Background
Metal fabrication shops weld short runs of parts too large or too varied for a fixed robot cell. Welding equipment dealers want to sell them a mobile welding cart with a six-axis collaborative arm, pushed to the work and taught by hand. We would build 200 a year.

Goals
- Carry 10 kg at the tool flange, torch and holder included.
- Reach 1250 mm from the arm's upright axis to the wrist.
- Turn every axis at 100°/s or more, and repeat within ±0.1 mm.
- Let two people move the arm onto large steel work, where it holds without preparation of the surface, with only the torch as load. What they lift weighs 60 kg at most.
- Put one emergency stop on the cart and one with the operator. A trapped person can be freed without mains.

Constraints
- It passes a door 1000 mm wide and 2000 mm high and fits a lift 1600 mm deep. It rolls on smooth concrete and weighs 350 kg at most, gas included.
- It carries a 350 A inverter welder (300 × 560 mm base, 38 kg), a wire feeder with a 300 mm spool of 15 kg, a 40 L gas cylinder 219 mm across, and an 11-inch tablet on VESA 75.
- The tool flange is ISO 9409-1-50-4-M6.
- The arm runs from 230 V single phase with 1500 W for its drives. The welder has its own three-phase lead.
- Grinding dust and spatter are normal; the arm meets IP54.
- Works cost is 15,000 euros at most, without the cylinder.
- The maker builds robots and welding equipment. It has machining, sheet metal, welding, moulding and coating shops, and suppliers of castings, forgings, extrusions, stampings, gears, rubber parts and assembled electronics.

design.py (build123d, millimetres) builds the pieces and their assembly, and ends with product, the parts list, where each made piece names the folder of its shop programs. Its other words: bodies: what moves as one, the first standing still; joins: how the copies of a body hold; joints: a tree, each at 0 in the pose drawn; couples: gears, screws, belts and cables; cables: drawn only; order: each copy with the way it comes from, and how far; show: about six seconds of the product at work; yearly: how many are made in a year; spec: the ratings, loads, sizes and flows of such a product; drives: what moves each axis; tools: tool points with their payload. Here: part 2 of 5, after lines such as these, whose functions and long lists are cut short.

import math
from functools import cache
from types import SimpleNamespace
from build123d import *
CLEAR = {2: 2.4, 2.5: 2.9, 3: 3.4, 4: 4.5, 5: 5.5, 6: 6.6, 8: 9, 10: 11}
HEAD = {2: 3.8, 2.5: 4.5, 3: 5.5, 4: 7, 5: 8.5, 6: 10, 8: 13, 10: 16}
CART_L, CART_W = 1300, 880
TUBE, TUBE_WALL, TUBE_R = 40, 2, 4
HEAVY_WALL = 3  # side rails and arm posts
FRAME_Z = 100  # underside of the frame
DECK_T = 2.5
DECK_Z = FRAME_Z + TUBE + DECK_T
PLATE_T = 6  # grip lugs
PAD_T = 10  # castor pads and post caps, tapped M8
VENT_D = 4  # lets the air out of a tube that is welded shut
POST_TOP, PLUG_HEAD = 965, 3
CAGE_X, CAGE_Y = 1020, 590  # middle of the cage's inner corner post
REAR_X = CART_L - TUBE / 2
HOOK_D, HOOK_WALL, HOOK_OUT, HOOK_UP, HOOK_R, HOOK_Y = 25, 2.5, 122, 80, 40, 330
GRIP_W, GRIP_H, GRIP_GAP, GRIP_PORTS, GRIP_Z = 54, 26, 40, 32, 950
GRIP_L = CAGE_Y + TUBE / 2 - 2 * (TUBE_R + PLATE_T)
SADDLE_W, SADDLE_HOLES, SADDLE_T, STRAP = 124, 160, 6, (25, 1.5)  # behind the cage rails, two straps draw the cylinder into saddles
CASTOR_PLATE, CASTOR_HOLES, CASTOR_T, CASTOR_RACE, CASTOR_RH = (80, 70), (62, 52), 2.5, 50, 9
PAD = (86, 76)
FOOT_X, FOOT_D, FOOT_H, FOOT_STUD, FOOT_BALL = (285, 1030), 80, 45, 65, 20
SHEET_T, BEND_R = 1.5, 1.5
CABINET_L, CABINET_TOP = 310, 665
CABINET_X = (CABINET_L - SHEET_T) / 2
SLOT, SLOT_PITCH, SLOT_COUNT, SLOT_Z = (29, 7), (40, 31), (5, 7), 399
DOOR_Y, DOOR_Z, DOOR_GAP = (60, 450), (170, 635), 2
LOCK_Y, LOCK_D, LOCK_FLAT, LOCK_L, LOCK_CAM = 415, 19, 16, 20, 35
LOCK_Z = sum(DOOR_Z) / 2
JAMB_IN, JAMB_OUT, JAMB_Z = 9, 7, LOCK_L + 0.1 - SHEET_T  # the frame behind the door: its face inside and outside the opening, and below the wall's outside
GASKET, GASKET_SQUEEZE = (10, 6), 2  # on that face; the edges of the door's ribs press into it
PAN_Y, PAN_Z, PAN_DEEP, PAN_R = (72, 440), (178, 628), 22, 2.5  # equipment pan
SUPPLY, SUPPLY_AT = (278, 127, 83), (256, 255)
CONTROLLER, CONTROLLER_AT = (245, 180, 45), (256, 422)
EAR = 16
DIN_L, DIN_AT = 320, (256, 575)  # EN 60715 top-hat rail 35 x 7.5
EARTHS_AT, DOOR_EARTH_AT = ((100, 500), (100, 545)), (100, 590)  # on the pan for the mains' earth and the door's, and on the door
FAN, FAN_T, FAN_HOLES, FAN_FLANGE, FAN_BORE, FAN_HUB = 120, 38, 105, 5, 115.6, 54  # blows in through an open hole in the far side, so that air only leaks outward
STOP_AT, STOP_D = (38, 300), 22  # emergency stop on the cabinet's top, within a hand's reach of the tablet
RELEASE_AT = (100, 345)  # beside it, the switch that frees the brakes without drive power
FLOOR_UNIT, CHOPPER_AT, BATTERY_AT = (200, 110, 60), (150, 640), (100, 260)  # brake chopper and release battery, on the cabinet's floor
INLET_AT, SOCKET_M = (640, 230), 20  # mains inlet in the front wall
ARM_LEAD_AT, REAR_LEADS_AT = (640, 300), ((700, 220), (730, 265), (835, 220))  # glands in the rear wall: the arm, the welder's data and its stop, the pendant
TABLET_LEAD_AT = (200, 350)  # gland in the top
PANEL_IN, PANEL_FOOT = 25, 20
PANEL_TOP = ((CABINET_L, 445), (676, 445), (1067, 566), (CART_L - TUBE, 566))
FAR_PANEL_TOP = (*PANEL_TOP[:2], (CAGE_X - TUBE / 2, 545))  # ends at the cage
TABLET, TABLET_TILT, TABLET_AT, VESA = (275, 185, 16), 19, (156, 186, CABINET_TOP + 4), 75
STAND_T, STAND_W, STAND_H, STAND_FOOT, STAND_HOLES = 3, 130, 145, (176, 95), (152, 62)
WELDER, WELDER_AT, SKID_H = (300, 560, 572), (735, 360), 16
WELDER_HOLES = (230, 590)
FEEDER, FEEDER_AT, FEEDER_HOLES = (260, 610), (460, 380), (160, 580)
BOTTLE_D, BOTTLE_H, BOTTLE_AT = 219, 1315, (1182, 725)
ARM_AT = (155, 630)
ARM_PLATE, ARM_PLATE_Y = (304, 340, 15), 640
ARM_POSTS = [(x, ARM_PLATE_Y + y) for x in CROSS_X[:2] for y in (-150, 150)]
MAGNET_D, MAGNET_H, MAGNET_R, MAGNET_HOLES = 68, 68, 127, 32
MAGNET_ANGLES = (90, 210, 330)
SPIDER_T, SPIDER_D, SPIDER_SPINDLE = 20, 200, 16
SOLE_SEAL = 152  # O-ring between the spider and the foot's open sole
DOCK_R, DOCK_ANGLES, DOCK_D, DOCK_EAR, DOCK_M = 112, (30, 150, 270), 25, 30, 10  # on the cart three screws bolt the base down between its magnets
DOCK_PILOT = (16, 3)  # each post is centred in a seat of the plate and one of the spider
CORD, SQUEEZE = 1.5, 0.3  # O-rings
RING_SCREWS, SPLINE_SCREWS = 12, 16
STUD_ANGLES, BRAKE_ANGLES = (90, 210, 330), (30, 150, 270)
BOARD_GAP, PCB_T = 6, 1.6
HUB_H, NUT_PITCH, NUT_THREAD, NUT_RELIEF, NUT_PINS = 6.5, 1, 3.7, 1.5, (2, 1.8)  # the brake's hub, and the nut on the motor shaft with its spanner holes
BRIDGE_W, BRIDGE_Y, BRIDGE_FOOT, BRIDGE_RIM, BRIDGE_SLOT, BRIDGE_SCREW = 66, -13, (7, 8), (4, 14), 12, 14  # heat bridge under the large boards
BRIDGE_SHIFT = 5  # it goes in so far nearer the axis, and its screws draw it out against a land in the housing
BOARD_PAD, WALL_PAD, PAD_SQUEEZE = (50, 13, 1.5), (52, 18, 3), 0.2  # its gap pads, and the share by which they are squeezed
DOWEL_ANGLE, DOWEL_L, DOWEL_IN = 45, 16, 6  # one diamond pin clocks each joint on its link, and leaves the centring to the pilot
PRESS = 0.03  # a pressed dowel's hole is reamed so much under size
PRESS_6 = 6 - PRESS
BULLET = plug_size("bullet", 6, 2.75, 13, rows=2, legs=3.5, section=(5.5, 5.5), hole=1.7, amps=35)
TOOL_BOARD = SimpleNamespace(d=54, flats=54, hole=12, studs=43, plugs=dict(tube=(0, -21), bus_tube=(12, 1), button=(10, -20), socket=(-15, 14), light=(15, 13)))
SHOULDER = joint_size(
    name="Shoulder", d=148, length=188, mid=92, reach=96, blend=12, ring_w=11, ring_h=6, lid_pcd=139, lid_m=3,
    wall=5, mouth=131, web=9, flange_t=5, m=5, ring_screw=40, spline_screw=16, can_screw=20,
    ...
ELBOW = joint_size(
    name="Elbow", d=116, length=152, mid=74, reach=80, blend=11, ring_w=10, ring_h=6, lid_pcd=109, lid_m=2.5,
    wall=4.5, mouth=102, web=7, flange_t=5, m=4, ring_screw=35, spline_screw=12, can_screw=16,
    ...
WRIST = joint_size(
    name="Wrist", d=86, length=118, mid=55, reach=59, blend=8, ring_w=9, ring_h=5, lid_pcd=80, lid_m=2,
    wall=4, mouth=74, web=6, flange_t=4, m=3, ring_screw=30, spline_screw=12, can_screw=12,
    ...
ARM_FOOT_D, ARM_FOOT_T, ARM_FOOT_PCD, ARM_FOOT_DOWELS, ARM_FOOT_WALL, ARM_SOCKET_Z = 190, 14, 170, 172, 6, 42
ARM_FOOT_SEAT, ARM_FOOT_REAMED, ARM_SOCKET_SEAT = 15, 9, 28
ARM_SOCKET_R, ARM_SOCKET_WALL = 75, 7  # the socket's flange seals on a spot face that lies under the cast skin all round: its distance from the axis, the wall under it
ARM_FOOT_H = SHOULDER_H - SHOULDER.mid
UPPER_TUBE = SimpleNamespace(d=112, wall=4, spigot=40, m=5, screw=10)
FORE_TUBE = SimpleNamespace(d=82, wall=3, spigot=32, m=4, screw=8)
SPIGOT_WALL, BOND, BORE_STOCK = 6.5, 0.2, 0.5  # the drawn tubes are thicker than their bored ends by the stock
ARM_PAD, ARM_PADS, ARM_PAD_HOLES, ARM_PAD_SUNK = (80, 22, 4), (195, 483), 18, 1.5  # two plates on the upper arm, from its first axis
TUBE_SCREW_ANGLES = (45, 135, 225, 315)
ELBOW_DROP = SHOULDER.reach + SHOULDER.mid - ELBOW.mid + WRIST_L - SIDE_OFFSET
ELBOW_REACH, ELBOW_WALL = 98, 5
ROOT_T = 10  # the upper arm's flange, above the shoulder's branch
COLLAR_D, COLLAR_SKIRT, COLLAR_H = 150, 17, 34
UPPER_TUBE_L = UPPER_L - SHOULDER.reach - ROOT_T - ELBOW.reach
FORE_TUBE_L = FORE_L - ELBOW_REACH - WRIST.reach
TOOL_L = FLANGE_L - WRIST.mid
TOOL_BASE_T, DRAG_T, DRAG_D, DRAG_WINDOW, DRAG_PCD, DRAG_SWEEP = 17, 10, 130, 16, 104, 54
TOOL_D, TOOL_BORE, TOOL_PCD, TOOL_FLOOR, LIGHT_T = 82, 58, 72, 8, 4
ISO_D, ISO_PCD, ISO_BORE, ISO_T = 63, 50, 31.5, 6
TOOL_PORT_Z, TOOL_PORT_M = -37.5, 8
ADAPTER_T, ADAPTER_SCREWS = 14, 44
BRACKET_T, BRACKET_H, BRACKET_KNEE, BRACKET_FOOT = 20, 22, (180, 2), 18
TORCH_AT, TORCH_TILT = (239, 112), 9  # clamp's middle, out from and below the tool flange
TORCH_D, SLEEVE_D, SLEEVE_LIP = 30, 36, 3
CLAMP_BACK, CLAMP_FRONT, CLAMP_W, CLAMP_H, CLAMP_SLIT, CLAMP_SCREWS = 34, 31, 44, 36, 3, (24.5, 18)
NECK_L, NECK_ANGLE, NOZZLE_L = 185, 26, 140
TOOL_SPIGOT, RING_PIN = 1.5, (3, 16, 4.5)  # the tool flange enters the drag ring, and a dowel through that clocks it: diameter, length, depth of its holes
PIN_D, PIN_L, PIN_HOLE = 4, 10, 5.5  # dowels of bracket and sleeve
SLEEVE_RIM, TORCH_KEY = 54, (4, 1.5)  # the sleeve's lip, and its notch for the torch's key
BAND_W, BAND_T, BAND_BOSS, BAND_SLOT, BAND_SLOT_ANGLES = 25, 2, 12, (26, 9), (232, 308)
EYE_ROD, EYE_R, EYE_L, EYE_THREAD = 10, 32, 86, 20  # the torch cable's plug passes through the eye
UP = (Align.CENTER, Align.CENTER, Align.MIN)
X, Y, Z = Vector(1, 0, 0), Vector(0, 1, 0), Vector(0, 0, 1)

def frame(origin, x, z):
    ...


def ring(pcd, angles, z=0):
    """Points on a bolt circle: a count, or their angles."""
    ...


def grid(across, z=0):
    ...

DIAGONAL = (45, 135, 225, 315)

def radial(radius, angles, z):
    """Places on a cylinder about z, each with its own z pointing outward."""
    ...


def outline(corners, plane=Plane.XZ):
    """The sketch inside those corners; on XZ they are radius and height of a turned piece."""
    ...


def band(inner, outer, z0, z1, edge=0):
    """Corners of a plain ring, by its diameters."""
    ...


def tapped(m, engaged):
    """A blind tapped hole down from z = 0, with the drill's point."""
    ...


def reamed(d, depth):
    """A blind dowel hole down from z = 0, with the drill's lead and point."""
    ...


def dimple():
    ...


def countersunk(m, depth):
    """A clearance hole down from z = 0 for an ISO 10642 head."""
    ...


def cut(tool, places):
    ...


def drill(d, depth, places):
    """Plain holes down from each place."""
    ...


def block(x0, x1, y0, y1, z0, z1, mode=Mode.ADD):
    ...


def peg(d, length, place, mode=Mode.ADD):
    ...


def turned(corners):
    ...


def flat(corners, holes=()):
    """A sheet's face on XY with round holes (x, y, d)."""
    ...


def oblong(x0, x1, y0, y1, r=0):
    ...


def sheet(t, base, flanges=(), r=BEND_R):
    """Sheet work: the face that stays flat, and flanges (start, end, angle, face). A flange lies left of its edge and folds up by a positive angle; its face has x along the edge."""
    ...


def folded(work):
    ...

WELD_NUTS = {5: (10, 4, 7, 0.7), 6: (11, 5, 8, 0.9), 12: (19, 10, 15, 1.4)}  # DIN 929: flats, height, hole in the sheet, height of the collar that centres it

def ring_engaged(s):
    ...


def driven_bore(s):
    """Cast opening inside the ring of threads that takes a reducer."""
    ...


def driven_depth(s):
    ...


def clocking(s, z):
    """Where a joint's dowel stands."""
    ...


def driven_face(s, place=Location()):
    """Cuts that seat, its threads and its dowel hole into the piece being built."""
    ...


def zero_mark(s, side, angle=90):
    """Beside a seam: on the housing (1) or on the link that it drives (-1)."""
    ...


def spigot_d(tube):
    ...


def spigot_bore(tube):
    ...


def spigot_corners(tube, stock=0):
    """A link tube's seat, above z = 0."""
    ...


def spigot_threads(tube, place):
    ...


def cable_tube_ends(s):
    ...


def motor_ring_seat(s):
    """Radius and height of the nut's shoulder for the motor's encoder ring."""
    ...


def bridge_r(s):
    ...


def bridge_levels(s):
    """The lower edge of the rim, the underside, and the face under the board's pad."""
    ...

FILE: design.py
def make_rotor(s):
    outer = s.gap_d / 2 - 0.6
    with BuildPart() as rotor:
        revolve(outline([(s.rotor_bore / 2, s.stack_z - 2, 0.6), (outer, s.stack_z - 2), (outer, s.stack_z + s.stack + 2), (s.rotor_bore / 2, s.stack_z + s.stack + 2, 0.6)]), Axis.Z)
        with Locations((0, 0, s.stack_z - 2)), PolarLocations(outer, 20, start_angle=9):
            Box(3, 0.6, s.stack + 4, align=UP, mode=Mode.SUBTRACT)  # between the magnets
    return rotor.part


def brake_seat(s):
    return s.brake_z + s.brake_screw - 1.5 * s.brake_m


def make_brake_body(s):
    """Friction plate, armature and coil body; its springs pinch the disc when the coil is dead."""
    z, hub, disc = s.brake_z, s.inner_ring / 2 + 0.8, s.brake_pcd / 2 - s.brake_m - 0.5
    with BuildPart() as body:
        revolve(outline([(hub + 1, z), (s.can_d / 2, z), (s.can_d / 2, z + 5.2), (s.can_d / 2 - 0.6, z + 5.5), (s.can_d / 2, z + 5.8), (s.can_d / 2, z + s.brake_t, 0.6), (hub + 1, z + s.brake_t), (hub + 1, z + 5.2),
                         (disc + 0.5, z + 5.2), (disc + 0.5, z + 2), (hub + 1, z + 2)]), Axis.Z)
        drill(CLEAR[s.brake_m], s.brake_t, ring(s.brake_pcd, BRAKE_ANGLES, z + s.brake_t))
        drill(HEAD[s.brake_m] + 0.5, z + s.brake_t - brake_seat(s), ring(s.brake_pcd, BRAKE_ANGLES, z + s.brake_t))
        drill(3, 7.5, ring(s.board.studs, STUD_ANGLES, z + s.brake_t))
    return body.part


def brake_square(s, play=0):
    with BuildSketch() as square:
        Rectangle(s.bearing[0] + 2 + play, s.bearing[0] + 2 + play)
        Circle(s.inner_ring / 2 + 1.3 + play, mode=Mode.INTERSECT)
    return square.sketch


def make_brake_hub(s):
    """Sits on the shaft's flats; the disc slides on its square."""
    z, bore = s.brake_z, s.hub_seat + 0.03
    with BuildPart() as hub:
        peg(s.inner_ring - 0.4, 1, (0, 0, z))
        extrude(Pos(0, 0, z + 1) * brake_square(s), HUB_H - 1)
        with BuildSketch(Plane.XY.offset(z)):
            Circle(bore / 2)
            Rectangle(2 * bore, s.flats + 0.03, mode=Mode.INTERSECT)
        extrude(amount=HUB_H, mode=Mode.SUBTRACT)
        peg(bore, 0.6, (0, 0, z), Mode.SUBTRACT)
    return hub.part


def make_brake_disc(s):
    """Floats along the hub, so that the armature presses it onto the friction plate."""
    with BuildPart() as disc:
        peg(s.brake_pcd - 2 * s.brake_m - 1, 3, (0, 0, s.brake_z + 2.1))
        extrude(Pos(0, 0, s.brake_z) * brake_square(s, 0.08), HUB_H, mode=Mode.SUBTRACT)
    return disc.part


def make_motor_ring(s):
    """Magnetic encoder ring on the shaft's nut."""
    seat, z = motor_ring_seat(s)
    return turned([(seat + 0.015, z, 0.5), (seat + 4.5, z), (seat + 4.5, s.track_z), (seat + 0.015, s.track_z)])


def make_output_ring(s):
    """Magnetic encoder ring, pressed onto the cable tube until its lip meets the tube's end."""
    bore, lip, end = s.tail[0] / 2 - 0.02, s.tube[1] / 2, cable_tube_ends(s)[1]
    return turned([(bore, s.nut_top + 0.5, 0.2), (bore + 6, s.nut_top + 0.5), (bore + 6, s.track_z), (bore + 1, s.track_z), (bore + 1, end + 1), (lip, end + 1, -0.8), (lip, end), (bore, end)])


def make_reader(s):
    """Encoder board with a socket, and two opposite chips over each ring, which cancel its run-out."""
    with BuildPart() as reader:
        revolve(outline(band(s.tail[0] + 3, s.board.studs + 8, s.reader_z, s.reader_z + PCB_T)), Axis.Z)
        drill(3.2, PCB_T, ring(s.board.studs, STUD_ANGLES, s.reader_z + PCB_T))
        for x, _, _ in ring(s.tail[0] + 7.5, 2) + ring(2 * motor_ring_seat(s)[0] + 4.5, 2):
            block(x - 2, x + 2, -2, 2, s.reader_z - 1, s.reader_z)
        block(-s.board.studs / 2 - 1, -s.board.studs / 2 + 4, -4, 4, s.reader_z + PCB_T, s.reader_z + PCB_T + 3)
    return reader.part


def make_board_pad(s):
    """At its free size."""
    (wide, long, thick), land = BOARD_PAD, bridge_levels(s)[2]
    with BuildPart() as pad:
        block(-wide / 2, wide / 2, BRIDGE_Y - BRIDGE_SHIFT - 1 - long, BRIDGE_Y - BRIDGE_SHIFT - 1, land, land + thick)
    return pad.part


def make_wall_pad(s):
    """At its free size, round the heat bridge's rim."""
    (wide, high, thick), low = WALL_PAD, bridge_levels(s)[0]
    with BuildPart() as pad:
        revolve(outline(band(2 * bridge_r(s), 2 * (bridge_r(s) + thick), low, low + high)), Axis.Z)
        block(-wide / 2, wide / 2, -s.d, 0, low, low + high, Mode.INTERSECT)
    return pad.part


def make_plug_pair(plug):
    """A board's header with its lead's plug pushed home; the poles lie along y"""
    wide, thick = plug.section
    with BuildPart() as pair:
        if plug.reach:
            block(-1.5, plug.reach, -wide / 2, wide / 2, 0, thick)
        else:
            block(-thick / 2, thick / 2, -wide / 2, wide / 2, 0, plug.high)
        chamfer(pair.edges().filter_by(Axis.X if plug.reach else Axis.Z).group_by(Axis.Y)[0], thick / 5)
    return pair.part


def make_bullet():
    """One pole: the board's contact on its foot, with the lead's sleeved contact pushed home"""
    d, back = BULLET.section[0] - 0.2, BULLET.legs / 2 + 1.25
    with BuildPart() as contact:
        peg(d, back + BULLET.reach, frame((-back, 0, BULLET.high), Z, X))
        block(-back, back, -1.5, 1.5, 0, BULLET.high)
    return contact.part


def plug_places(b, pigtails=False):
    """The power plugs on a board's top."""
    upright = {"branch": 0, "tube": 90, "motor": 90}
    return {name: Pos(x, y, PCB_T) * Rot(0, 0, mouth[0] if mouth else upright[name]) for name, (x, y, *mouth) in b.plugs.items() if hasattr(b, name) and (pigtails or not getattr(b, name).inline)}


def inline_place(s):
    """The middle of an in-line motor plug along x, and its two ends."""
    _, thick, _, long = s.board.motor.inline
    return -s.can_d / 2 - 0.75 * thick, s.board_z - BOARD_GAP - long, s.board_z - BOARD_GAP


def make_motor_plug(s):
    """The mated pair of an elbow or wrist motor, on its self-adhesive foot."""
    (_, thick, wide, _), (x, low, high) = s.board.motor.inline, inline_place(s)
    with BuildPart() as plug:
        block(x - thick / 2, x + thick / 2, -wide / 2, wide / 2, low, high)
        fillet(plug.edges().filter_by(Axis.Z), 0.4 * thick)
        block(x, 0, -0.3 * wide, 0.3 * wide, s.brake_z + 6, s.brake_z + s.brake_t - 1)
        peg(s.can_d, s.brake_t, (0, 0, s.brake_z), Mode.SUBTRACT)
    return plug.part


# ---------------------------------------------------------------- foot and links

def arm_foot_skin(stock=0):
    """Corners of the foot's outside, from its top face at z = 0."""
    r, low = SHOULDER.d / 2, -ARM_FOOT_H
    return [(0, stock), (0, low - stock), (ARM_FOOT_D / 2, low - stock), (ARM_FOOT_D / 2, low + ARM_FOOT_T, -3), (r + 8, low + ARM_FOOT_T + 9, -18), (r, -14, -120), (r, stock)]


def arm_foot_room():
    r, neck = SHOULDER.d / 2 - ARM_FOOT_WALL, driven_bore(SHOULDER) / 2
    return [(0, 1), (0, -ARM_FOOT_H - 1), (r + 6, -ARM_FOOT_H - 1), (r + 6, -ARM_FOOT_H + ARM_FOOT_T + 9), (r + 1, -driven_depth(SHOULDER) - 12, -8), (neck, -driven_depth(SHOULDER), -4), (neck, 1)]


ARM_SOCKET = radial(ARM_SOCKET_R, [0], ARM_SOCKET_Z - ARM_FOOT_H)[0]


def arm_socket_boss():
    """Cast inside the foot's wall: it carries the socket's thread."""
    r = ARM_SOCKET_SEAT / 2
    return ARM_SOCKET * turned([(0, 0), (0, -ARM_SOCKET_WALL), (r, -ARM_SOCKET_WALL, -3), (r + ARM_SOCKET_WALL, 0)])


def make_arm_foot():
    with BuildPart() as foot:
        revolve(outline(arm_foot_skin()).rotate(Axis.Z, 180), Axis.Z)
        revolve(outline(arm_foot_room()).rotate(Axis.Z, 180), Axis.Z, mode=Mode.SUBTRACT)
        add(arm_socket_boss())
        driven_face(SHOULDER)
        cut(dimple(), [zero_mark(SHOULDER, -1)])
        drill(CLEAR[8], ARM_FOOT_H, ring(ARM_FOOT_PCD, DIAGONAL))
        drill(ARM_FOOT_SEAT, ARM_FOOT_H - ARM_FOOT_T, ring(ARM_FOOT_PCD, DIAGONAL))
        cut(Solid.revolve(outline([(0, 0), (3, 0), (3, -ARM_FOOT_REAMED), (0, -ARM_FOOT_REAMED - 1.8)]), 360, Axis.Z), [frame(p, X, -Z) for p in ring(ARM_FOOT_DOWELS, 2, -ARM_FOOT_H)])
        drill(SOCKET_M, 12, [ARM_SOCKET])  # M20 x 1.5, with a spot face
        peg(ARM_SOCKET_SEAT, 10, ARM_SOCKET, Mode.SUBTRACT)
    return foot.part


ROOT_SPIGOT = Pos(0, 0, ROOT_T - 8)  # its screws lie under the collar


def root_corners():
    s, seat, bore = SHOULDER, spigot_d(UPPER_TUBE) / 2, spigot_bore(UPPER_TUBE) / 2
    return [(bore, -s.recess, 1), (s.gear_d / 2 - 0.02, -s.recess, 0.5), (s.gear_d / 2 - 0.02, ROOT_T, 0.5), (seat, ROOT_T), (seat, ROOT_T + UPPER_TUBE.spigot, 1), (bore, ROOT_T + UPPER_TUBE.spigot, 1)]


def make_arm_root():
    """Joins the upper arm's tube to the shoulder, under the collar."""
    with BuildPart() as root:
        revolve(outline(root_corners()), Axis.Z)
        drill(CLEAR[SHOULDER.m], ROOT_T + SHOULDER.recess, ring(SHOULDER.ring_pcd, RING_SCREWS, ROOT_T))
        drill(SHOULDER.m, ROOT_T + SHOULDER.recess, [clocking(SHOULDER, ROOT_T)])
        spigot_threads(UPPER_TUBE, ROOT_SPIGOT)
    return root.part


def collar_corners():
    skirt, neck = SHOULDER.gear_d / 2 + 0.05, UPPER_TUBE.d / 2 + 0.3
    return [(skirt, 0, 0.4), (COLLAR_D / 2, 0, 0.6), (COLLAR_D / 2, COLLAR_SKIRT, -4), (neck + 1.5, COLLAR_H), (neck, COLLAR_H), (neck, COLLAR_H - 4), (skirt, COLLAR_SKIRT - 1)]


COLLAR_SCREWS = radial(COLLAR_D / 2, (90, 270), ROOT_T / 2)


def make_collar():
    with BuildPart() as collar:
        revolve(outline(collar_corners()), Axis.Z)
        drill(4, 5, COLLAR_SCREWS)
    return collar.part


def tube_screws(tube, heights, below=0):
    return [p for z in heights for p in radial(tube.d / 2 - below, TUBE_SCREW_ANGLES, z)]


UPPER_SCREWS_Z = (UPPER_TUBE.spigot / 2 + ROOT_SPIGOT.position.Z - ROOT_T, UPPER_TUBE_L - UPPER_TUBE.spigot / 2)
FORE_SCREWS_Z = (FORE_TUBE.spigot / 2, FORE_TUBE_L - FORE_TUBE.spigot / 2)


def link_corners(tube, length):
    """Both ends are bored for their spigots."""
    outer, seat, deep = tube.d / 2, tube.d / 2 - tube.wall, tube.spigot + 2
    end = [(seat - BORE_STOCK, deep + 1), (seat, deep), (seat, 0, 0.5), (outer, 0)]
    return end + [(r, length - z, *edge) for r, z, *edge in end[::-1]]


def link_tube(tube, length, heights):
    with BuildPart() as link:
        revolve(outline(link_corners(tube, length)), Axis.Z)
        cut(countersunk(tube.m, tube.wall + 1), tube_screws(tube, heights))
    return link.part


ARM_PAD_SEATS = [radial(UPPER_TUBE.d / 2 - ARM_PAD_SUNK, [270], d - SHOULDER.reach - ROOT_T)[0] for d in ARM_PADS]
ARM_PAD_SCREWS = ring(2 * ARM_PAD_HOLES, 2, ARM_PAD[2])


def arm_pad_corners(play=0):
    x, y = ARM_PAD[0] / 2 + play, ARM_PAD[1] / 2 + play
    return oblong(-x, x, -y, y, 7 + play)


def arm_pad_sheet():
    return sheet(ARM_PAD[2], flat(arm_pad_corners()))


def make_arm_pad():
    """Screwed into a pocket of the upper arm; its M4 thread takes a cable clip."""
    with BuildPart() as pad:
        add(folded(arm_pad_sheet()))
        cut(countersunk(3, ARM_PAD[2]), ARM_PAD_SCREWS)
        drill(4, ARM_PAD[2], [(0, 0, ARM_PAD[2])])
    return pad.part


def make_upper_tube():
    with BuildPart() as tube:
        add(link_tube(UPPER_TUBE, UPPER_TUBE_L, UPPER_SCREWS_Z))
        for seat in ARM_PAD_SEATS:
            extrude(seat * flat(arm_pad_corners(0.3)), ARM_PAD[2], mode=Mode.SUBTRACT)
            drill(3, UPPER_TUBE.wall, [seat * Pos(x, y) for x, y, _ in ARM_PAD_SCREWS])
    return tube.part


def make_fore_tube():
    return link_tube(FORE_TUBE, FORE_TUBE_L, FORE_SCREWS_Z)


ELBOW_END = frame((ELBOW_REACH, 0, -ELBOW_DROP), Z, X)
ELBOW_MARK = zero_mark(ELBOW, -1, 270)


def elbow_bend(wall=0, first=0, last=90):
    """The forearm's tapering bend, lofted through circles that turn from the joint's face to the tube's."""
    sections = []
    for k in range(5):
        turn = math.radians(first + (last - first) * k / 4)
        inner, outer = (Vector(ELBOW_REACH - (ELBOW_REACH - side * ELBOW.d / 2) * math.cos(turn), 0, -(ELBOW_DROP - side * FORE_TUBE.d / 2) * math.sin(turn)) for side in (1, -1))
        across = (inner - outer).normalized()
        sections.append(Wire.make_circle((inner - outer).length / 2 - wall, Plane((inner + outer) / 2, x_dir=across, z_dir=across.cross(Y))))
    return Solid.make_loft(sections)


def elbow_room():
    with BuildPart() as room:
        add(elbow_bend(ELBOW_WALL, 2, 87))
        block(-ELBOW.d, ELBOW.d, -ELBOW.d, ELBOW.d, -driven_depth(ELBOW), 5, Mode.SUBTRACT)
        peg(driven_bore(ELBOW) - 4, driven_depth(ELBOW) + 7, (0, 0, -driven_depth(ELBOW) - 6))
        peg(spigot_bore(FORE_TUBE), FORE_TUBE.spigot + 11, ELBOW_END * Pos(0, 0, -10))
    return room.part


def make_elbow():
    with BuildPart() as elbow:
        add(elbow_bend())
        add(ELBOW_END * Solid.revolve(outline(spigot_corners(FORE_TUBE)), 360, Axis.Z))
        add(elbow_room(), mode=Mode.SUBTRACT)
        driven_face(ELBOW)
        cut(dimple(), [ELBOW_MARK])
        spigot_threads(FORE_TUBE, ELBOW_END)
    return elbow.part


# ---------------------------------------------------------------- tool end and torch

TOOL_SCREW_ANGLES = [15 + 60 * k for k in range(6)]
TOOL_TOP = -TOOL_BASE_T - DRAG_T
TOOL_SUNK = (7.5, 4.2)  # counterbores of the six screws
TOOL_SEAT = -TOOL_L + ISO_T + TOOL_SUNK[1]
TOOL_SCREW = 30
TOOL_SPOT = (11, 0.8)  # spot faces: diameter, depth
TOOL_PORTS = radial(TOOL_D / 2 - TOOL_SPOT[1], (225, 45), TOOL_PORT_Z)  # drag button, 24 V socket
RING_PIN_AT, TOOL_MARK = Pos(ring(TOOL_PCD - 3, [105])[0]), zero_mark(WRIST, -1, 270)
LIGHT_LEAD, LIGHT_LEAD_D = radial(TOOL_D / 2, [165], TOOL_TOP - LIGHT_T / 2)[0], 2.5


def tool_base_corners():
    r = WRIST.d / 2
    return [(r, 0, 0.3), (WRIST.gear_d / 2 + 0.02, 0, 0.4), (WRIST.gear_d / 2 + 0.02, -WRIST.recess), (14, -WRIST.recess, 0.5), (14, -TOOL_BASE_T - 2, 0.5), (TOOL_BORE / 2 - 0.03, -TOOL_BASE_T - 2, 0.4),
            (TOOL_BORE / 2 - 0.03, -TOOL_BASE_T), (r, -TOOL_BASE_T, 0.4)]


def make_tool_base():
    with BuildPart() as base:
        revolve(outline(tool_base_corners()), Axis.Z)
        cut(tapped(WRIST.m, ring_engaged(WRIST)), ring(WRIST.ring_pcd, RING_SCREWS, -WRIST.recess))
        drill(4, TOOL_BASE_T - WRIST.recess, ring(TOOL_PCD, TOOL_SCREW_ANGLES, -WRIST.recess))
        cut(tapped(3, 6), [frame(p, X, -Z) for p in ring(TOOL_BOARD.studs, STUD_ANGLES, -TOOL_BASE_T - 2)])
        cut(reamed(WRIST.m - PRESS, DOWEL_IN + 0.5), [clocking(WRIST, -WRIST.recess)])
        cut(reamed(RING_PIN[0], RING_PIN[2]), [RING_PIN_AT * frame((0, 0, -TOOL_BASE_T), X, -Z)])
        cut(dimple(), [TOOL_MARK])
    return base.part


def drag_ring_corners():
    seat, floor = TOOL_D / 2 - 1.785, TOOL_TOP + TOOL_SPIGOT
    return [(TOOL_BORE / 2, -TOOL_BASE_T, 0.4), (TOOL_BORE / 2, floor, 0.4), (seat, floor), (seat, TOOL_TOP, 0.3), (DRAG_D / 2, TOOL_TOP, -4), (DRAG_D / 2, -TOOL_BASE_T, -4)]


def make_drag_ring():
    """The operator's hold when he leads the torch by hand."""
    with BuildPart() as hold:
        revolve(outline(drag_ring_corners()), Axis.Z)
        drill(CLEAR[4], DRAG_T, ring(TOOL_PCD, TOOL_SCREW_ANGLES, -TOOL_BASE_T))
        drill(RING_PIN[0] - PRESS, DRAG_T, [RING_PIN_AT * Pos(0, 0, -TOOL_BASE_T)])
        with BuildSketch(Plane.XY.offset(TOOL_TOP)):
            for a in DIAGONAL:
                SlotArc(CenterArc((0, 0), DRAG_PCD / 2, a - DRAG_SWEEP / 2, DRAG_SWEEP), DRAG_WINDOW)
        extrude(amount=DRAG_T, dir=Z, mode=Mode.SUBTRACT)
    return hold.part


def tool_flange_corners():
    step, pilot, face = TOOL_D / 2 - 1.8, TOOL_BORE / 2, -TOOL_L
    return [(pilot, TOOL_TOP + TOOL_SPIGOT, 0.4), (pilot, face + TOOL_FLOOR + 1, -0.5), (0, face + TOOL_FLOOR + 1), (0, face + ISO_T), (ISO_BORE / 2 + 0.005, face + ISO_T), (ISO_BORE / 2 + 0.005, face, 0.4), (ISO_D / 2, face, 0.4),
            (ISO_D / 2, face + ISO_T), (TOOL_D / 2, face + ISO_T, 0.5), (TOOL_D / 2, TOOL_TOP - LIGHT_T), (step, TOOL_TOP - LIGHT_T), (step, TOOL_TOP + TOOL_SPIGOT, 0.3)]


def make_tool_flange():
    with BuildPart() as flange:
        revolve(outline(tool_flange_corners()), Axis.Z)
        drill(CLEAR[4], TOOL_L, ring(TOOL_PCD, TOOL_SCREW_ANGLES, TOOL_TOP + TOOL_SPIGOT))
        cut(reamed(RING_PIN[0], RING_PIN[2]), [RING_PIN_AT * Pos(0, 0, TOOL_TOP + TOOL_SPIGOT)])
        drill(*TOOL_SUNK, ring(TOOL_PCD, TOOL_SCREW_ANGLES, TOOL_SEAT))
        drill(6, TOOL_FLOOR + 1, ring(ISO_PCD, (*DIAGONAL, 90), TOOL_FLOOR + 1 - TOOL_L))  # four M6 and the dowel
        drill(TOOL_PORT_M, 12.5, TOOL_PORTS)
        drill(LIGHT_LEAD_D, 13, [LIGHT_LEAD])
        for port in TOOL_PORTS:
            peg(*TOOL_SPOT, port, Mode.SUBTRACT)
    return flange.part


def make_light_ring():
    return turned(band(TOOL_D - 3.5, TOOL_D, TOOL_TOP - LIGHT_T, TOOL_TOP))


def make_tool_port(mouth):
    """M8 x 1 panel piece: a button's cap, or a socket's mouth."""
    return turned([(0, -9), (TOOL_PORT_M / 2, -9, 0.5), (TOOL_PORT_M / 2, 0), (5, 0), (5, 2, 0.4), (3.5, 2), (3.5, 2 + mouth), (0, 2 + mouth)])


def adapter_corners():
    return [(0, 4), (0, -ADAPTER_T), (ISO_D / 2, -ADAPTER_T, 0.4), (ISO_D / 2, 0, 0.5), (ISO_BORE / 2 - 0.02, 0), (ISO_BORE / 2 - 0.02, 4, 0.5)]


ADAPTER_PINS = [frame((13 * side, 5 * side, -ADAPTER_T), X, -Z) for side in (-1, 1)]


def make_adapter():
    """From the tool flange's face at z = 0 to the bracket."""
    with BuildPart() as adapter:
        revolve(outline(adapter_corners()), Axis.Z)
        drill(CLEAR[6], ADAPTER_T, ring(ISO_PCD, DIAGONAL))
        drill(HEAD[6] + 0.5, 6, ring(ISO_PCD, DIAGONAL, 6 - ADAPTER_T))
        drill(PRESS_6, ADAPTER_T, ring(ISO_PCD, [90]))
        drill(6, ADAPTER_T, ring(ADAPTER_SCREWS, 2))
        cut(reamed(PIN_D, PIN_HOLE), ADAPTER_PINS)
    return adapter.part


TORCH = Pos(TORCH_AT[0], 0, -TORCH_AT[1]) * Rot(0, TORCH_TILT, 0)  # from the tool flange's face
BRACKET = frame((0, BRACKET_T / 2, 0), X, -Y)
BRACKET_SCREWS = [frame((x, 0, -ADAPTER_T - BRACKET_H), X, -Z) for x, _, _ in ring(ADAPTER_SCREWS, 2)]
SEAT_SCREWS = [TORCH * frame((-CLAMP_BACK - BRACKET_FOOT, 0, z), Z, -X) for z in (-CLAMP_SCREWS[1] / 2, CLAMP_SCREWS[1] / 2)]
CLAMP_PINS = [frame((-CLAMP_BACK, 6 * side, 13.5 * side), Z, -X) for side in (-1, 1)]
BRACKET_PINS = [pin * Rot(180, 0, 0) for pin in ADAPTER_PINS + [TORCH * pin for pin in CLAMP_PINS]]
BRACKET_DIAMONDS = [frame(pin.position, dowel.position - pin.position, Plane(pin).z_dir) for dowel, pin in zip(BRACKET_PINS[::2], BRACKET_PINS[1::2])]  # on each seat the second pin gives room toward the first
SLEEVE_PIN, SLEEVE_PIN_IN = frame((-17.5, 15, -CLAMP_H / 2), X, -Z), PIN_L - SLEEVE_LIP + 0.5


def bracket_sheet(stock=0):
    """With stock on the two seats, which are milled."""
    seat = [(TORCH * Pos(x, 0, z)).position for x, z in ((stock - CLAMP_BACK, CLAMP_H / 2), (stock - CLAMP_BACK, -CLAMP_H / 2), (-CLAMP_BACK - BRACKET_FOOT, -CLAMP_H / 2), (-CLAMP_BACK - BRACKET_FOOT, CLAMP_H / 2), (-CLAMP_BACK, CLAMP_H / 2))]
    (knee, high), low, hub = BRACKET_KNEE, -ADAPTER_T - BRACKET_H, ISO_D / 2 + 2
    return sheet(BRACKET_T, flat([(-hub, stock - ADAPTER_T), (-hub, low, -5), (hub, low, -40), (knee - 15, -high - 21, -14), (seat[3].X, seat[3].Z, -8), (seat[2].X, seat[2].Z, -3), (seat[1].X, seat[1].Z),
                                  (seat[0].X, seat[0].Z), (seat[4].X, seat[4].Z), (knee, -high, -34), (hub, -ADAPTER_T), (hub - stock, stock - ADAPTER_T)]))


def make_bracket():
    with BuildPart() as bracket:
        add(folded(bracket_sheet()))
        drill(CLEAR[6], BRACKET_H, [BRACKET.inverse() * p for p in BRACKET_SCREWS])
        drill(CLEAR[6], BRACKET_FOOT, [BRACKET.inverse() * p for p in SEAT_SCREWS])
        cut(reamed(PIN_D - PRESS, PIN_HOLE), [BRACKET.inverse() * p for p in BRACKET_PINS])
    return bracket.part


PINCH_SUNK = (9, 5)
PINCH_SCREWS = [frame((CLAMP_SCREWS[0], PINCH_SUNK[1] - CLAMP_W / 2, z), X, -Y) for z in (-CLAMP_SCREWS[1] / 2, CLAMP_SCREWS[1] / 2)]
CLAMP_THREADS, CLAMP_ENGAGED = [frame((-CLAMP_BACK, 0, z), Z, -X) for z in (-CLAMP_SCREWS[1] / 2, CLAMP_SCREWS[1] / 2)], 7
CLAMP_CORNERS = [(-CLAMP_BACK, -CLAMP_W / 2, -2), (CLAMP_FRONT, -CLAMP_W / 2, -2), (CLAMP_FRONT, CLAMP_W / 2, -2), (-CLAMP_BACK, CLAMP_W / 2, -2)]


def make_torch_clamp():
    with BuildPart() as clamp:
        extrude(flat(CLAMP_CORNERS, [(0, 0, SLEEVE_D)]), CLAMP_H / 2, both=True)
        block(0, CLAMP_FRONT, -CLAMP_SLIT / 2, CLAMP_SLIT / 2, -CLAMP_H, CLAMP_H, Mode.SUBTRACT)
        cut(tapped(6, CLAMP_ENGAGED), CLAMP_THREADS)
        cut(reamed(PIN_D, PIN_HOLE), CLAMP_PINS)
        cut(reamed(PIN_D - PRESS, SLEEVE_PIN_IN + 0.5), [SLEEVE_PIN])
        drill(5, CLAMP_W, PINCH_SCREWS)
        drill(CLEAR[5], CLAMP_W / 2 - PINCH_SUNK[1], PINCH_SCREWS)
        for screw in PINCH_SCREWS:
            peg(*PINCH_SUNK, screw, Mode.SUBTRACT)
    return clamp.part


def sleeve_corners():
    bore, low = TORCH_D / 2 + 0.01, -CLAMP_H / 2
    return [(bore, low - SLEEVE_LIP, 0.5), (SLEEVE_RIM / 2, low - SLEEVE_LIP, 0.4), (SLEEVE_RIM / 2, low), (SLEEVE_D / 2 - 0.01, low), (SLEEVE_D / 2 - 0.01, CLAMP_H / 2, 0.6), (bore, CLAMP_H / 2, 0.3)]


def make_sleeve():
    """Insulates the live torch from the arm; a dowel clocks it in the clamp, and its notch clocks the torch."""
    with BuildPart() as sleeve:
        revolve(outline(sleeve_corners()), Axis.Z)
        block(0, SLEEVE_D, -CLAMP_SLIT / 2, CLAMP_SLIT / 2, -CLAMP_H, CLAMP_H, Mode.SUBTRACT)
        block(-SLEEVE_D, 0, -TORCH_KEY[0] / 2, TORCH_KEY[0] / 2, -CLAMP_H, TORCH_KEY[1] - SLEEVE_LIP - CLAMP_H / 2, Mode.SUBTRACT)
        peg(PIN_D, SLEEVE_LIP, SLEEVE_PIN, Mode.SUBTRACT)
    return sleeve.part


TORCH_TAIL = 44
NECK_END = Pos(0, 0, -NECK_L) * Rot(0, NECK_ANGLE, 0)


def make_torch():
    """Barrel with the cable's union and the collision sensor."""
    top = -CLAMP_H / 2 - SLEEVE_LIP
    with BuildPart() as torch:
        revolve(outline([(0, TORCH_TAIL), (0, -140), (11, -140), (11, -126), (14, -122), (20, -80), (20, top, 2), (TORCH_D / 2, top), (TORCH_D / 2, 22, 1), (12, 22), (12, TORCH_TAIL, 1)]), Axis.Z)
        peg(13, 26, frame((0, 0, -133), Z, -X))  # the neck's clamping screw
        block(-18, 0, 0.02 - TORCH_KEY[0] / 2, TORCH_KEY[0] / 2 - 0.02, top, top + TORCH_KEY[1] - 0.2)
    return torch.part


def make_torch_guard():
    """Moulded shell over the torch's switch and leads."""
    with BuildPart() as guard:
        for z, reach, wide in ((-42, 34, 20), (-52, 48, 30), (-72, 48, 32), (-100, 34, 26), (-124, 16, 14)):
            with BuildSketch(Plane.XY.offset(z)):
                with Locations((reach / 2, 0)):
                    Ellipse(reach / 2, wide / 2)
        loft()
        add(make_torch(), mode=Mode.SUBTRACT)
    return guard.part


def make_torch_neck():
    with BuildPart() as neck:
        with BuildLine():
            FilletPolyline((0, 0, -140), (0, 0, -NECK_L), (NECK_END * Pos(0, 0, 75 - NOZZLE_L)).position, radius=70)
        with BuildSketch(Plane.XY.offset(-140)):
            Circle(8)
        sweep()
    return neck.part


def make_nozzle():
    """Gas nozzle round the contact tip."""
    return turned([(0, 75), (0, -2), (2.5, -2), (3.5, 6), (3.5, 30), (8, 30), (7, 0), (8.5, 0), (10.5, 22), (10.5, 75, 1.5)])


def make_band(tube):
    """Hinged pipe clamp about z, with a tapped boss on +x, and its screw lugs between two slots on -y."""
    outer = tube.d / 2 + BAND_T
    with BuildPart() as clamp:
        Cylinder(outer, BAND_W)
        peg(18, BAND_BOSS + 3, frame((outer - 3, 0, 0), Z, X))
        block(-4, 4, -outer - 11, 2 - outer, -8, 8)
        peg(5, 18, frame((-9, -outer - 6, 0), Z, X))
        peg(8.5, 4, frame((-4, -outer - 6, 0), Z, -X))  # the screw's head
        for place in radial(outer, BAND_SLOT_ANGLES, 0):
            with BuildSketch(Plane(place)):
                SlotOverall(*BAND_SLOT, rotation=90)
            extrude(amount=-3 * BAND_T, mode=Mode.SUBTRACT)
        Cylinder(tube.d / 2, BAND_W, mode=Mode.SUBTRACT)
        drill(EYE_ROD, BAND_BOSS, [frame((outer + BAND_BOSS, 0, 0), Z, X)])
    return clamp.part


EYE_KNEE, EYE_TURN, EYE_SWEEP = 15, 71, 305


def eye_stem():
    """The straight between the thread's end and the knee, so that the eye's middle lies at EYE_L."""
    return EYE_L - (EYE_KNEE + EYE_R) * math.sin(math.radians(EYE_TURN))


def make_cable_eye():
    with BuildPart() as eye:
        with BuildLine():
            stem = Line((0, 0), (eye_stem(), 0))
            knee = JernArc(stem @ 1, stem % 1, EYE_KNEE, -EYE_TURN)
            JernArc(knee @ 1, knee % 1, EYE_R, EYE_SWEEP)
        with BuildSketch(Plane.YZ):
            Circle(EYE_ROD / 2)
        sweep()
    return eye.part


# ---------------------------------------------------------------- cart: tubes, along z from 0

CROSS_L = CART_W - 2 * TUBE
POST_L = POST_TOP - PLUG_HEAD - DECK_Z
ARM_POST_L = CABINET_TOP - SHEET_T - PAD_T - DECK_Z
HANDLE_RAIL_L = CAGE_Y - 1.5 * TUBE
CAGE_RAIL_L = REAR_X - CAGE_X - TUBE

CAGE_TIE_L = CART_W - CAGE_Y - 1.5 * TUBE
TUBES = {  # length, wall, and holes (height, diameter) in the +x wall
    "Side rail": (CART_L, HEAVY_WALL, [(x, WELD_NUTS[12][2]) for x in FOOT_X]),
    "Cross member": (CROSS_L, TUBE_WALL, [(CROSS_L / 2, VENT_D)]),
    "Post": (POST_L, TUBE_WALL, []),
    "Arm post": (ARM_POST_L, HEAVY_WALL, []),
    "Handle rail": (HANDLE_RAIL_L, TUBE_WALL, [(HANDLE_RAIL_L / 2, VENT_D)]),
    "Cage rail": (CAGE_RAIL_L, TUBE_WALL, [(CAGE_RAIL_L / 2, VENT_D)]),
    "Cage tie": (CAGE_TIE_L, TUBE_WALL, [(BOTTLE_AT[1] - CAGE_Y - TUBE / 2 + y, 9) for y in (-SADDLE_HOLES / 2, SADDLE_HOLES / 2)]),
}


def make_tube(name):
    length, wall, holes = TUBES[name]
    with BuildPart() as tube:
        with BuildSketch():
            RectangleRounded(TUBE, TUBE, TUBE_R)
            RectangleRounded(TUBE - 2 * wall, TUBE - 2 * wall, TUBE_R - wall, mode=Mode.SUBTRACT)
        extrude(amount=length)
        for z, d in holes:
            drill(d, wall, radial(TUBE / 2, [0], z))
    return tube.part


RIBS_Z, RIB_OVER = (-12, -8, -4), 0.25  # thin ribs of the end plugs, which the tube's bore bends back


def make_tube_plug(wall):
    rib, stem = TUBE - 2 * (wall - RIB_OVER), TUBE - 2 * wall - 3
    with BuildPart() as plug:
        with BuildSketch():
            RectangleRounded(TUBE, TUBE, TUBE_R)
        extrude(amount=PLUG_HEAD)
        chamfer(plug.faces().sort_by(Axis.Z)[-1].edges(), 1)
        block(-stem / 2, stem / 2, -stem / 2, stem / 2, RIBS_Z[0], 0)
        for z in RIBS_Z:
            with BuildSketch(Plane.XY.offset(z)):
                RectangleRounded(rib, rib, TUBE_R - wall + RIB_OVER)
            extrude(amount=0.8)
        block(1.2 - stem / 2, stem / 2 - 1.2, 1.2 - stem / 2, stem / 2 - 1.2, RIBS_Z[0], PLUG_HEAD - 1.5, Mode.SUBTRACT)
    return plug.part


def make_rivet_nut():
    """M6, as set in the cage tie's wall."""
    return turned([(3, 1), (3, -13), (4.5, -13), (4.5, 0), (6.5, 0), (6.5, 1)])


def make_hook():
    with BuildPart() as hook:
        with BuildLine(Plane.XZ):
            FilletPolyline((0, 0), (HOOK_OUT, 0), (HOOK_OUT, HOOK_UP), radius=HOOK_R)
        with BuildSketch(Plane.YZ):
            Circle(HOOK_D / 2)
            Circle(HOOK_D / 2 - HOOK_WALL, mode=Mode.SUBTRACT)
        sweep()
    return hook.part


def make_hook_plug():
    rib, stem = HOOK_D / 2 - HOOK_WALL + RIB_OVER, HOOK_D / 2 - HOOK_WALL - 1.5
    ribs = [corner for z in RIBS_Z for corner in ((stem, z), (rib, z + 0.5), (rib, z + 1), (stem, z + 1))]
    return turned([(0, PLUG_HEAD), (0, PLUG_HEAD - 1.5), (stem - 1.2, PLUG_HEAD - 1.5), (stem - 1.2, RIBS_Z[0]), *ribs, (stem, 0), (HOOK_D / 2, 0), (HOOK_D / 2, PLUG_HEAD, -2)])


GRIP_SECTION = oblong(-GRIP_W / 2, GRIP_W / 2, -GRIP_H / 2, GRIP_H / 2, 10)
GRIP_VOID = oblong(-9, 9, 3.5 - GRIP_H / 2, GRIP_H / 2 - 3.5, 3)
GRIP_THREAD = 16


def make_grip():
    """Extrusion with two screw ports, tapped M6 at both ends."""
    with BuildPart() as grip:
        extrude(flat(GRIP_SECTION, [(x, 0, 5) for x, _, _ in ring(GRIP_PORTS, 2)]), GRIP_L)
        extrude(flat(GRIP_VOID), GRIP_L, mode=Mode.SUBTRACT)
        drill(6, GRIP_THREAD, ring(GRIP_PORTS, 2, GRIP_L) + ring(GRIP_PORTS, 2, GRIP_THREAD))
    return grip.part


# ---------------------------------------------------------------- cart: sheet and plate
# Deck, cabinet, door and panels are too large to tumble: their free edges and slots are broken 0.3 by hand when the weld seams are dressed, before the powder coat

def holes(points, d, at=(0, 0)):
    return [(at[0] + p[0], at[1] + p[1], d) for p in points]


def tapped_plate(work, threads):
    """Sheet work with holes (x, y, M) tapped through its flat face."""
    with BuildPart() as plate:
        add(folded(work))
        for m in sorted({m for _, _, m in threads}):
            drill(m, work.t, [(x, y, work.t) for x, y, size in threads if size == m])
    return plate.part


def ear_holes(size):
    return grid((size[0] + EAR, size[1] - 30))


CHOPPER_SCREWS, BATTERY_SCREWS = ([(where[0] + y, where[1] + x) for x, y, _ in ear_holes(FLOOR_UNIT)] for where in (CHOPPER_AT, BATTERY_AT))
DECK_HOLES = holes(grid(WELDER_HOLES), WELD_NUTS[6][2], WELDER_AT) + holes(grid(FEEDER_HOLES), WELD_NUTS[6][2], FEEDER_AT)  # over M6 weld nuts


def deck_sheet():
    return sheet(DECK_T, flat(oblong(0, CART_L, 0, CART_W), DECK_HOLES + holes(CHOPPER_SCREWS + BATTERY_SCREWS, CLEAR[5])))


def make_deck():
    return folded(deck_sheet())


PAD_THREADS = holes(grid(CASTOR_HOLES), 8)


def pad_sheet():
    return sheet(PAD_T, flat(oblong(-PAD[0] / 2, PAD[0] / 2, -PAD[1] / 2, PAD[1] / 2, 5)))


def make_castor_pad():
    return tapped_plate(pad_sheet(), PAD_THREADS)


CAP_THREADS = [(0, 0, 8)]


def post_cap_sheet():
    return sheet(PAD_T, flat(oblong(1 - TUBE / 2, TUBE / 2 - 1, 1 - TUBE / 2, TUBE / 2 - 1, 3)))


def make_post_cap():
    return tapped_plate(post_cap_sheet(), CAP_THREADS)


def lug_sheet():
    back, half = -GRIP_W / 2 - GRIP_GAP, GRIP_H / 2 - 1
    return sheet(PLATE_T, flat([(back, -half), (GRIP_W / 2 + 1, -half - 3, -12), (GRIP_W / 2 + 1, half + 3, -12), (back, half)], holes(ring(GRIP_PORTS, 2), CLEAR[6])))


def make_grip_lug():
    return folded(lug_sheet())


STAND = Pos(TABLET_AT) * Rot(90 - TABLET_TILT, 0, 0)  # the tablet's back, from the middle of its lower edge
STAND_BEND = 90 + TABLET_TILT
STAND_EDGE = (CABINET_TOP + 2 * STAND_T - (STAND * Pos(0, 0, -2 * STAND_T)).position.Z) / math.cos(math.radians(TABLET_TILT))  # where its bend begins; the bend's radius is one thickness
STAND_SCREWS = [(TABLET_AT[0] + x, (STAND * Pos(0, STAND_EDGE, -2 * STAND_T)).position.Y + STAND_FOOT[1] / 2 + y) for x, y, _ in grid(STAND_HOLES)]


def stand_sheet():
    """The back narrows over the foot, so that a key reaches the foot's screws."""
    wide, long = STAND_FOOT
    side = [(wide / 2, STAND_EDGE), (wide / 2, STAND_EDGE + 16, -5), (STAND_W / 2, STAND_EDGE + 36, -10), (STAND_W / 2, STAND_H, -10)]
    back = flat(side + [(-x, *rest) for x, *rest in side[::-1]], holes(grid((VESA, VESA)), CLEAR[4], (0, TABLET[1] / 2)))
    foot = flat([(0, 0), (wide, 0), (wide, long, -10), (0, long, -10)], holes(grid(STAND_HOLES), CLEAR[5], (wide / 2, long / 2)))
    return sheet(STAND_T, back, [((wide / 2, STAND_EDGE), (-wide / 2, STAND_EDGE), -STAND_BEND, foot)], STAND_T)


def make_tablet_stand():
    return folded(stand_sheet())


def shell_side(fan):
    """One side of the cabinet, from its bend downward, with the fan's opening or the vent slots."""
    top, wide = CABINET_TOP - SHEET_T - BEND_R, CABINET_L + SHEET_T
    face, middle = oblong(0, wide, 0, top - FRAME_Z), (wide / 2, top - SLOT_Z)
    if fan:
        return flat(face, [(*middle, FAN_BORE), *holes(grid((FAN_HOLES, FAN_HOLES)), CLEAR[4], middle)])
    with BuildSketch() as side:
        add(flat(face))
        with Locations(middle), GridLocations(*SLOT_PITCH, *SLOT_COUNT):
            SlotOverall(*SLOT, mode=Mode.SUBTRACT)
    return side.sketch


def shell_sheet():
    near, far = BEND_R, CART_W - BEND_R
    top = flat(oblong(-SHEET_T, CABINET_L, near, far), holes(ARM_POSTS, CLEAR[8]) + holes(STAND_SCREWS, CLEAR[5]) + holes([STOP_AT, RELEASE_AT], STOP_D + 0.3) + [(*TABLET_LEAD_AT, 16.2)])
    return sheet(SHEET_T, top, [((CABINET_L, near), (-SHEET_T, near), -90, shell_side(False)), ((-SHEET_T, far), (CABINET_L, far), -90, shell_side(True))])


def make_cabinet_shell():
    return folded(shell_sheet())


def wall_corners(bottom):
    return [(0, bottom), (CART_W, bottom), (CART_W, CABINET_TOP - SHEET_T, -BEND_R), (0, CABINET_TOP - SHEET_T, -BEND_R)]


def front_wall_sheet():
    with BuildSketch() as wall:
        add(flat(wall_corners(FRAME_Z), [(*INLET_AT, SOCKET_M + 0.3)]))
        add(flat(oblong(*DOOR_Y, *DOOR_Z, 2)), mode=Mode.SUBTRACT)
    return sheet(SHEET_T, wall.sketch)


def make_front_wall():
    return folded(front_wall_sheet())


def rear_wall_sheet():
    return sheet(SHEET_T, flat(wall_corners(DECK_Z), [(*ARM_LEAD_AT, 20.2), *holes(REAR_LEADS_AT, 16.2)]))


def make_rear_wall():
    return folded(rear_wall_sheet())


def doorway(out, r=0):
    """Corners so far outside the door's opening."""
    return oblong(DOOR_Y[0] - out, DOOR_Y[1] + out, DOOR_Z[0] - out, DOOR_Z[1] + out, r)


def tray(corners, angle, long):
    """Flanges all round an oblong, which close at its corners."""
    points, over = [corner[:2] for corner in corners[::-1]], BEND_R - 0.2
    return [(start, end, angle, flat(oblong(-over, math.dist(start, end) + over, 0, long))) for start, end in zip(points, points[1:] + points[:1])]


def door_sheet():
    face, rib = doorway(-DOOR_GAP - SHEET_T - BEND_R), JAMB_Z - GASKET[1] + GASKET_SQUEEZE - SHEET_T - BEND_R
    with BuildSketch() as keyhole:
        with Locations((LOCK_Y, LOCK_Z)):
            Circle(LOCK_D / 2 + 0.15)
            Rectangle(2 * LOCK_D, LOCK_FLAT + 0.3, mode=Mode.INTERSECT)
    return sheet(SHEET_T, flat(face, [(*DOOR_EARTH_AT, 5)]) - keyhole.sketch, tray(face, 90, rib))


def make_door():
    return folded(door_sheet())


def stop_sheet():
    """Welded all round behind the opening. It carries the gasket, and the lock's cam bears on its back."""
    face = doorway(JAMB_OUT)
    return sheet(SHEET_T, flat(face) - flat(doorway(-JAMB_IN, 3)), tray(face, -90, JAMB_Z - SHEET_T - BEND_R))


def make_door_stop():
    return folded(stop_sheet())


PAN_SCREWS = [  # over M5 weld nuts: y, z, and the thickness under the head
    *holes(ear_holes(SUPPLY), 2, SUPPLY_AT), *holes(ear_holes(CONTROLLER), 2, CONTROLLER_AT), *holes(ring(DIN_L - 20, 2), 1, DIN_AT), *holes(EARTHS_AT, 0.8)]


def pan_sheet():
    y0, y1 = PAN_Y[0] + DECK_T + PAN_R, PAN_Y[1] - DECK_T - PAN_R
    leg = flat(oblong(0, PAN_Z[1] - PAN_Z[0], 0, PAN_DEEP - DECK_T - PAN_R))
    return sheet(DECK_T, flat(oblong(y0, y1, *PAN_Z), holes(PAN_SCREWS, WELD_NUTS[5][2])), [((y0, PAN_Z[0]), (y0, PAN_Z[1]), 90, leg), ((y1, PAN_Z[1]), (y1, PAN_Z[0]), 90, leg)], PAN_R)


def make_equipment_pan():
    return folded(pan_sheet())


def panel_sheet(top, out):
    """Side panel: its top lips fold toward out (1 or -1 along z), its foot the other way."""
    low, lip, flanges = DECK_Z + SHEET_T + BEND_R, PANEL_IN - BEND_R, []
    for k, (start, end) in enumerate(zip(top, top[1:])):
        start, end = Vector(*start), Vector(*end)
        along = (end - start).normalized()
        start, end = start + along * (1.5 if k else 0), end - along * (1.5 if k < 2 else 0)
        length = (end - start).length
        flanges.append(((start.X, start.Y), (end.X, end.Y), 90 * out, flat([(0, 0), (length, 0), (length - 3.5 * (k == 0), lip), (3.5 * (k == 1), lip)])))
    x0, x1 = top[0][0], top[-1][0]
    flanges.append(((x1, low), (x0, low), -90 * out, flat(oblong(0, x1 - x0, 0, PANEL_FOOT))))
    return sheet(SHEET_T, flat([(x0, low), (x1, low), *top[::-1]]), flanges)


def make_near_panel():
    return folded(panel_sheet(PANEL_TOP, 1))


def make_far_panel():
    return folded(panel_sheet(FAR_PANEL_TOP, -1))


def arm_plate_sheet():
    return sheet(ARM_PLATE[2], flat(oblong(-ARM_PLATE[0] / 2, ARM_PLATE[0] / 2, -ARM_PLATE[1] / 2, ARM_PLATE[1] / 2, 8)))


ARM_PLATE_SCREWS = [(x - CABINET_X, y - ARM_PLATE_Y, ARM_PLATE[2]) for x, y in ARM_POSTS]


DOCK_THREADS = holes(ring(2 * DOCK_R, DOCK_ANGLES), DOCK_M, (ARM_AT[0] - CABINET_X, ARM_AT[1] - ARM_PLATE_Y))


def make_arm_plate():
    """Steel landing for the magnets, tapped for the dock screws."""
    with BuildPart() as plate:
        add(tapped_plate(arm_plate_sheet(), DOCK_THREADS))
        cut(countersunk(8, ARM_PLATE[2]), ARM_PLATE_SCREWS)
        drill(*DOCK_PILOT, [(x, y, ARM_PLATE[2]) for x, y, _ in DOCK_THREADS])
    return plate.part


MAGNETS = [Rot(0, 0, a) * Pos(MAGNET_R, 0, 0) for a in MAGNET_ANGLES]
MAGNET_SCREWS = [(m * Pos(p)).position for m in MAGNETS for p in grid((MAGNET_HOLES, MAGNET_HOLES), SPIDER_T)]


def spider_sheet():
    with BuildSketch() as spider:
        Circle(SPIDER_D / 2)
        for reach, angles, wide in ((MAGNET_R, MAGNET_ANGLES, MAGNET_D), (DOCK_R, DOCK_ANGLES, DOCK_EAR)):
            for x, y, _ in ring(2 * reach, angles):
                SlotCenterPoint((x / 2, y / 2), (x, y), wide)
        fillet([v for v in spider.vertices() if abs(math.hypot(v.X, v.Y) - SPIDER_D / 2) < 0.01 and abs(v.Y) > 1], 12)
    return sheet(SPIDER_T, spider.sketch)


def make_spider():
    """Shuts the arm's foot from below, and carries it on three magnets. Off the cart they hold the arm with its torch at welding speeds; on the cart the dock screws take full payload and speed."""
    with BuildPart() as spider:
        add(folded(spider_sheet()))
        drill(8, SPIDER_T, ring(ARM_FOOT_PCD, DIAGONAL, SPIDER_T))
        drill(PRESS_6, SPIDER_T, ring(ARM_FOOT_DOWELS, 2, SPIDER_T))
        drill(CLEAR[DOCK_M], SPIDER_T, ring(2 * DOCK_R, DOCK_ANGLES, SPIDER_T))
        drill(*DOCK_PILOT, ring(2 * DOCK_R, DOCK_ANGLES, DOCK_PILOT[1]))
        revolve(outline(band(SOLE_SEAL, SOLE_SEAL + 4, SPIDER_T - CORD + SQUEEZE, SPIDER_T)), Axis.Z, mode=Mode.SUBTRACT)
        cut(countersunk(6, SPIDER_T), MAGNET_SCREWS)
        drill(SPIDER_SPINDLE, SPIDER_T, ring(2 * MAGNET_R, MAGNET_ANGLES, SPIDER_T))
    return spider.part


def dock_post_corners():
    pilot, nose = DOCK_PILOT[0] / 2 - 0.02, 0.3 - DOCK_PILOT[1]
    end = [(CLEAR[DOCK_M] / 2, nose), (pilot, nose, 0.7), (pilot, 0), (DOCK_D / 2, 0, 0.5)]
    return end + [(r, MAGNET_H - z, *edge) for r, z, *edge in end[::-1]]


def make_dock_post():
    return turned(dock_post_corners())


# ---------------------------------------------------------------- cart: bought units

def make_magnet():
    """Switchable permanent magnet, its top at z = 0."""
    with BuildPart() as magnet:
        revolve(outline([(0, -MAGNET_H), (MAGNET_D / 2 - 1, -MAGNET_H, 1), (MAGNET_D / 2 - 1, 12 - MAGNET_H), (MAGNET_D / 2, 12 - MAGNET_H), (MAGNET_D / 2, 0, 1.5), (7.05, 0), (7.05, -20), (0, -20)]), Axis.Z)
        drill(6, 14, grid((MAGNET_HOLES, MAGNET_HOLES)))
    return magnet.part
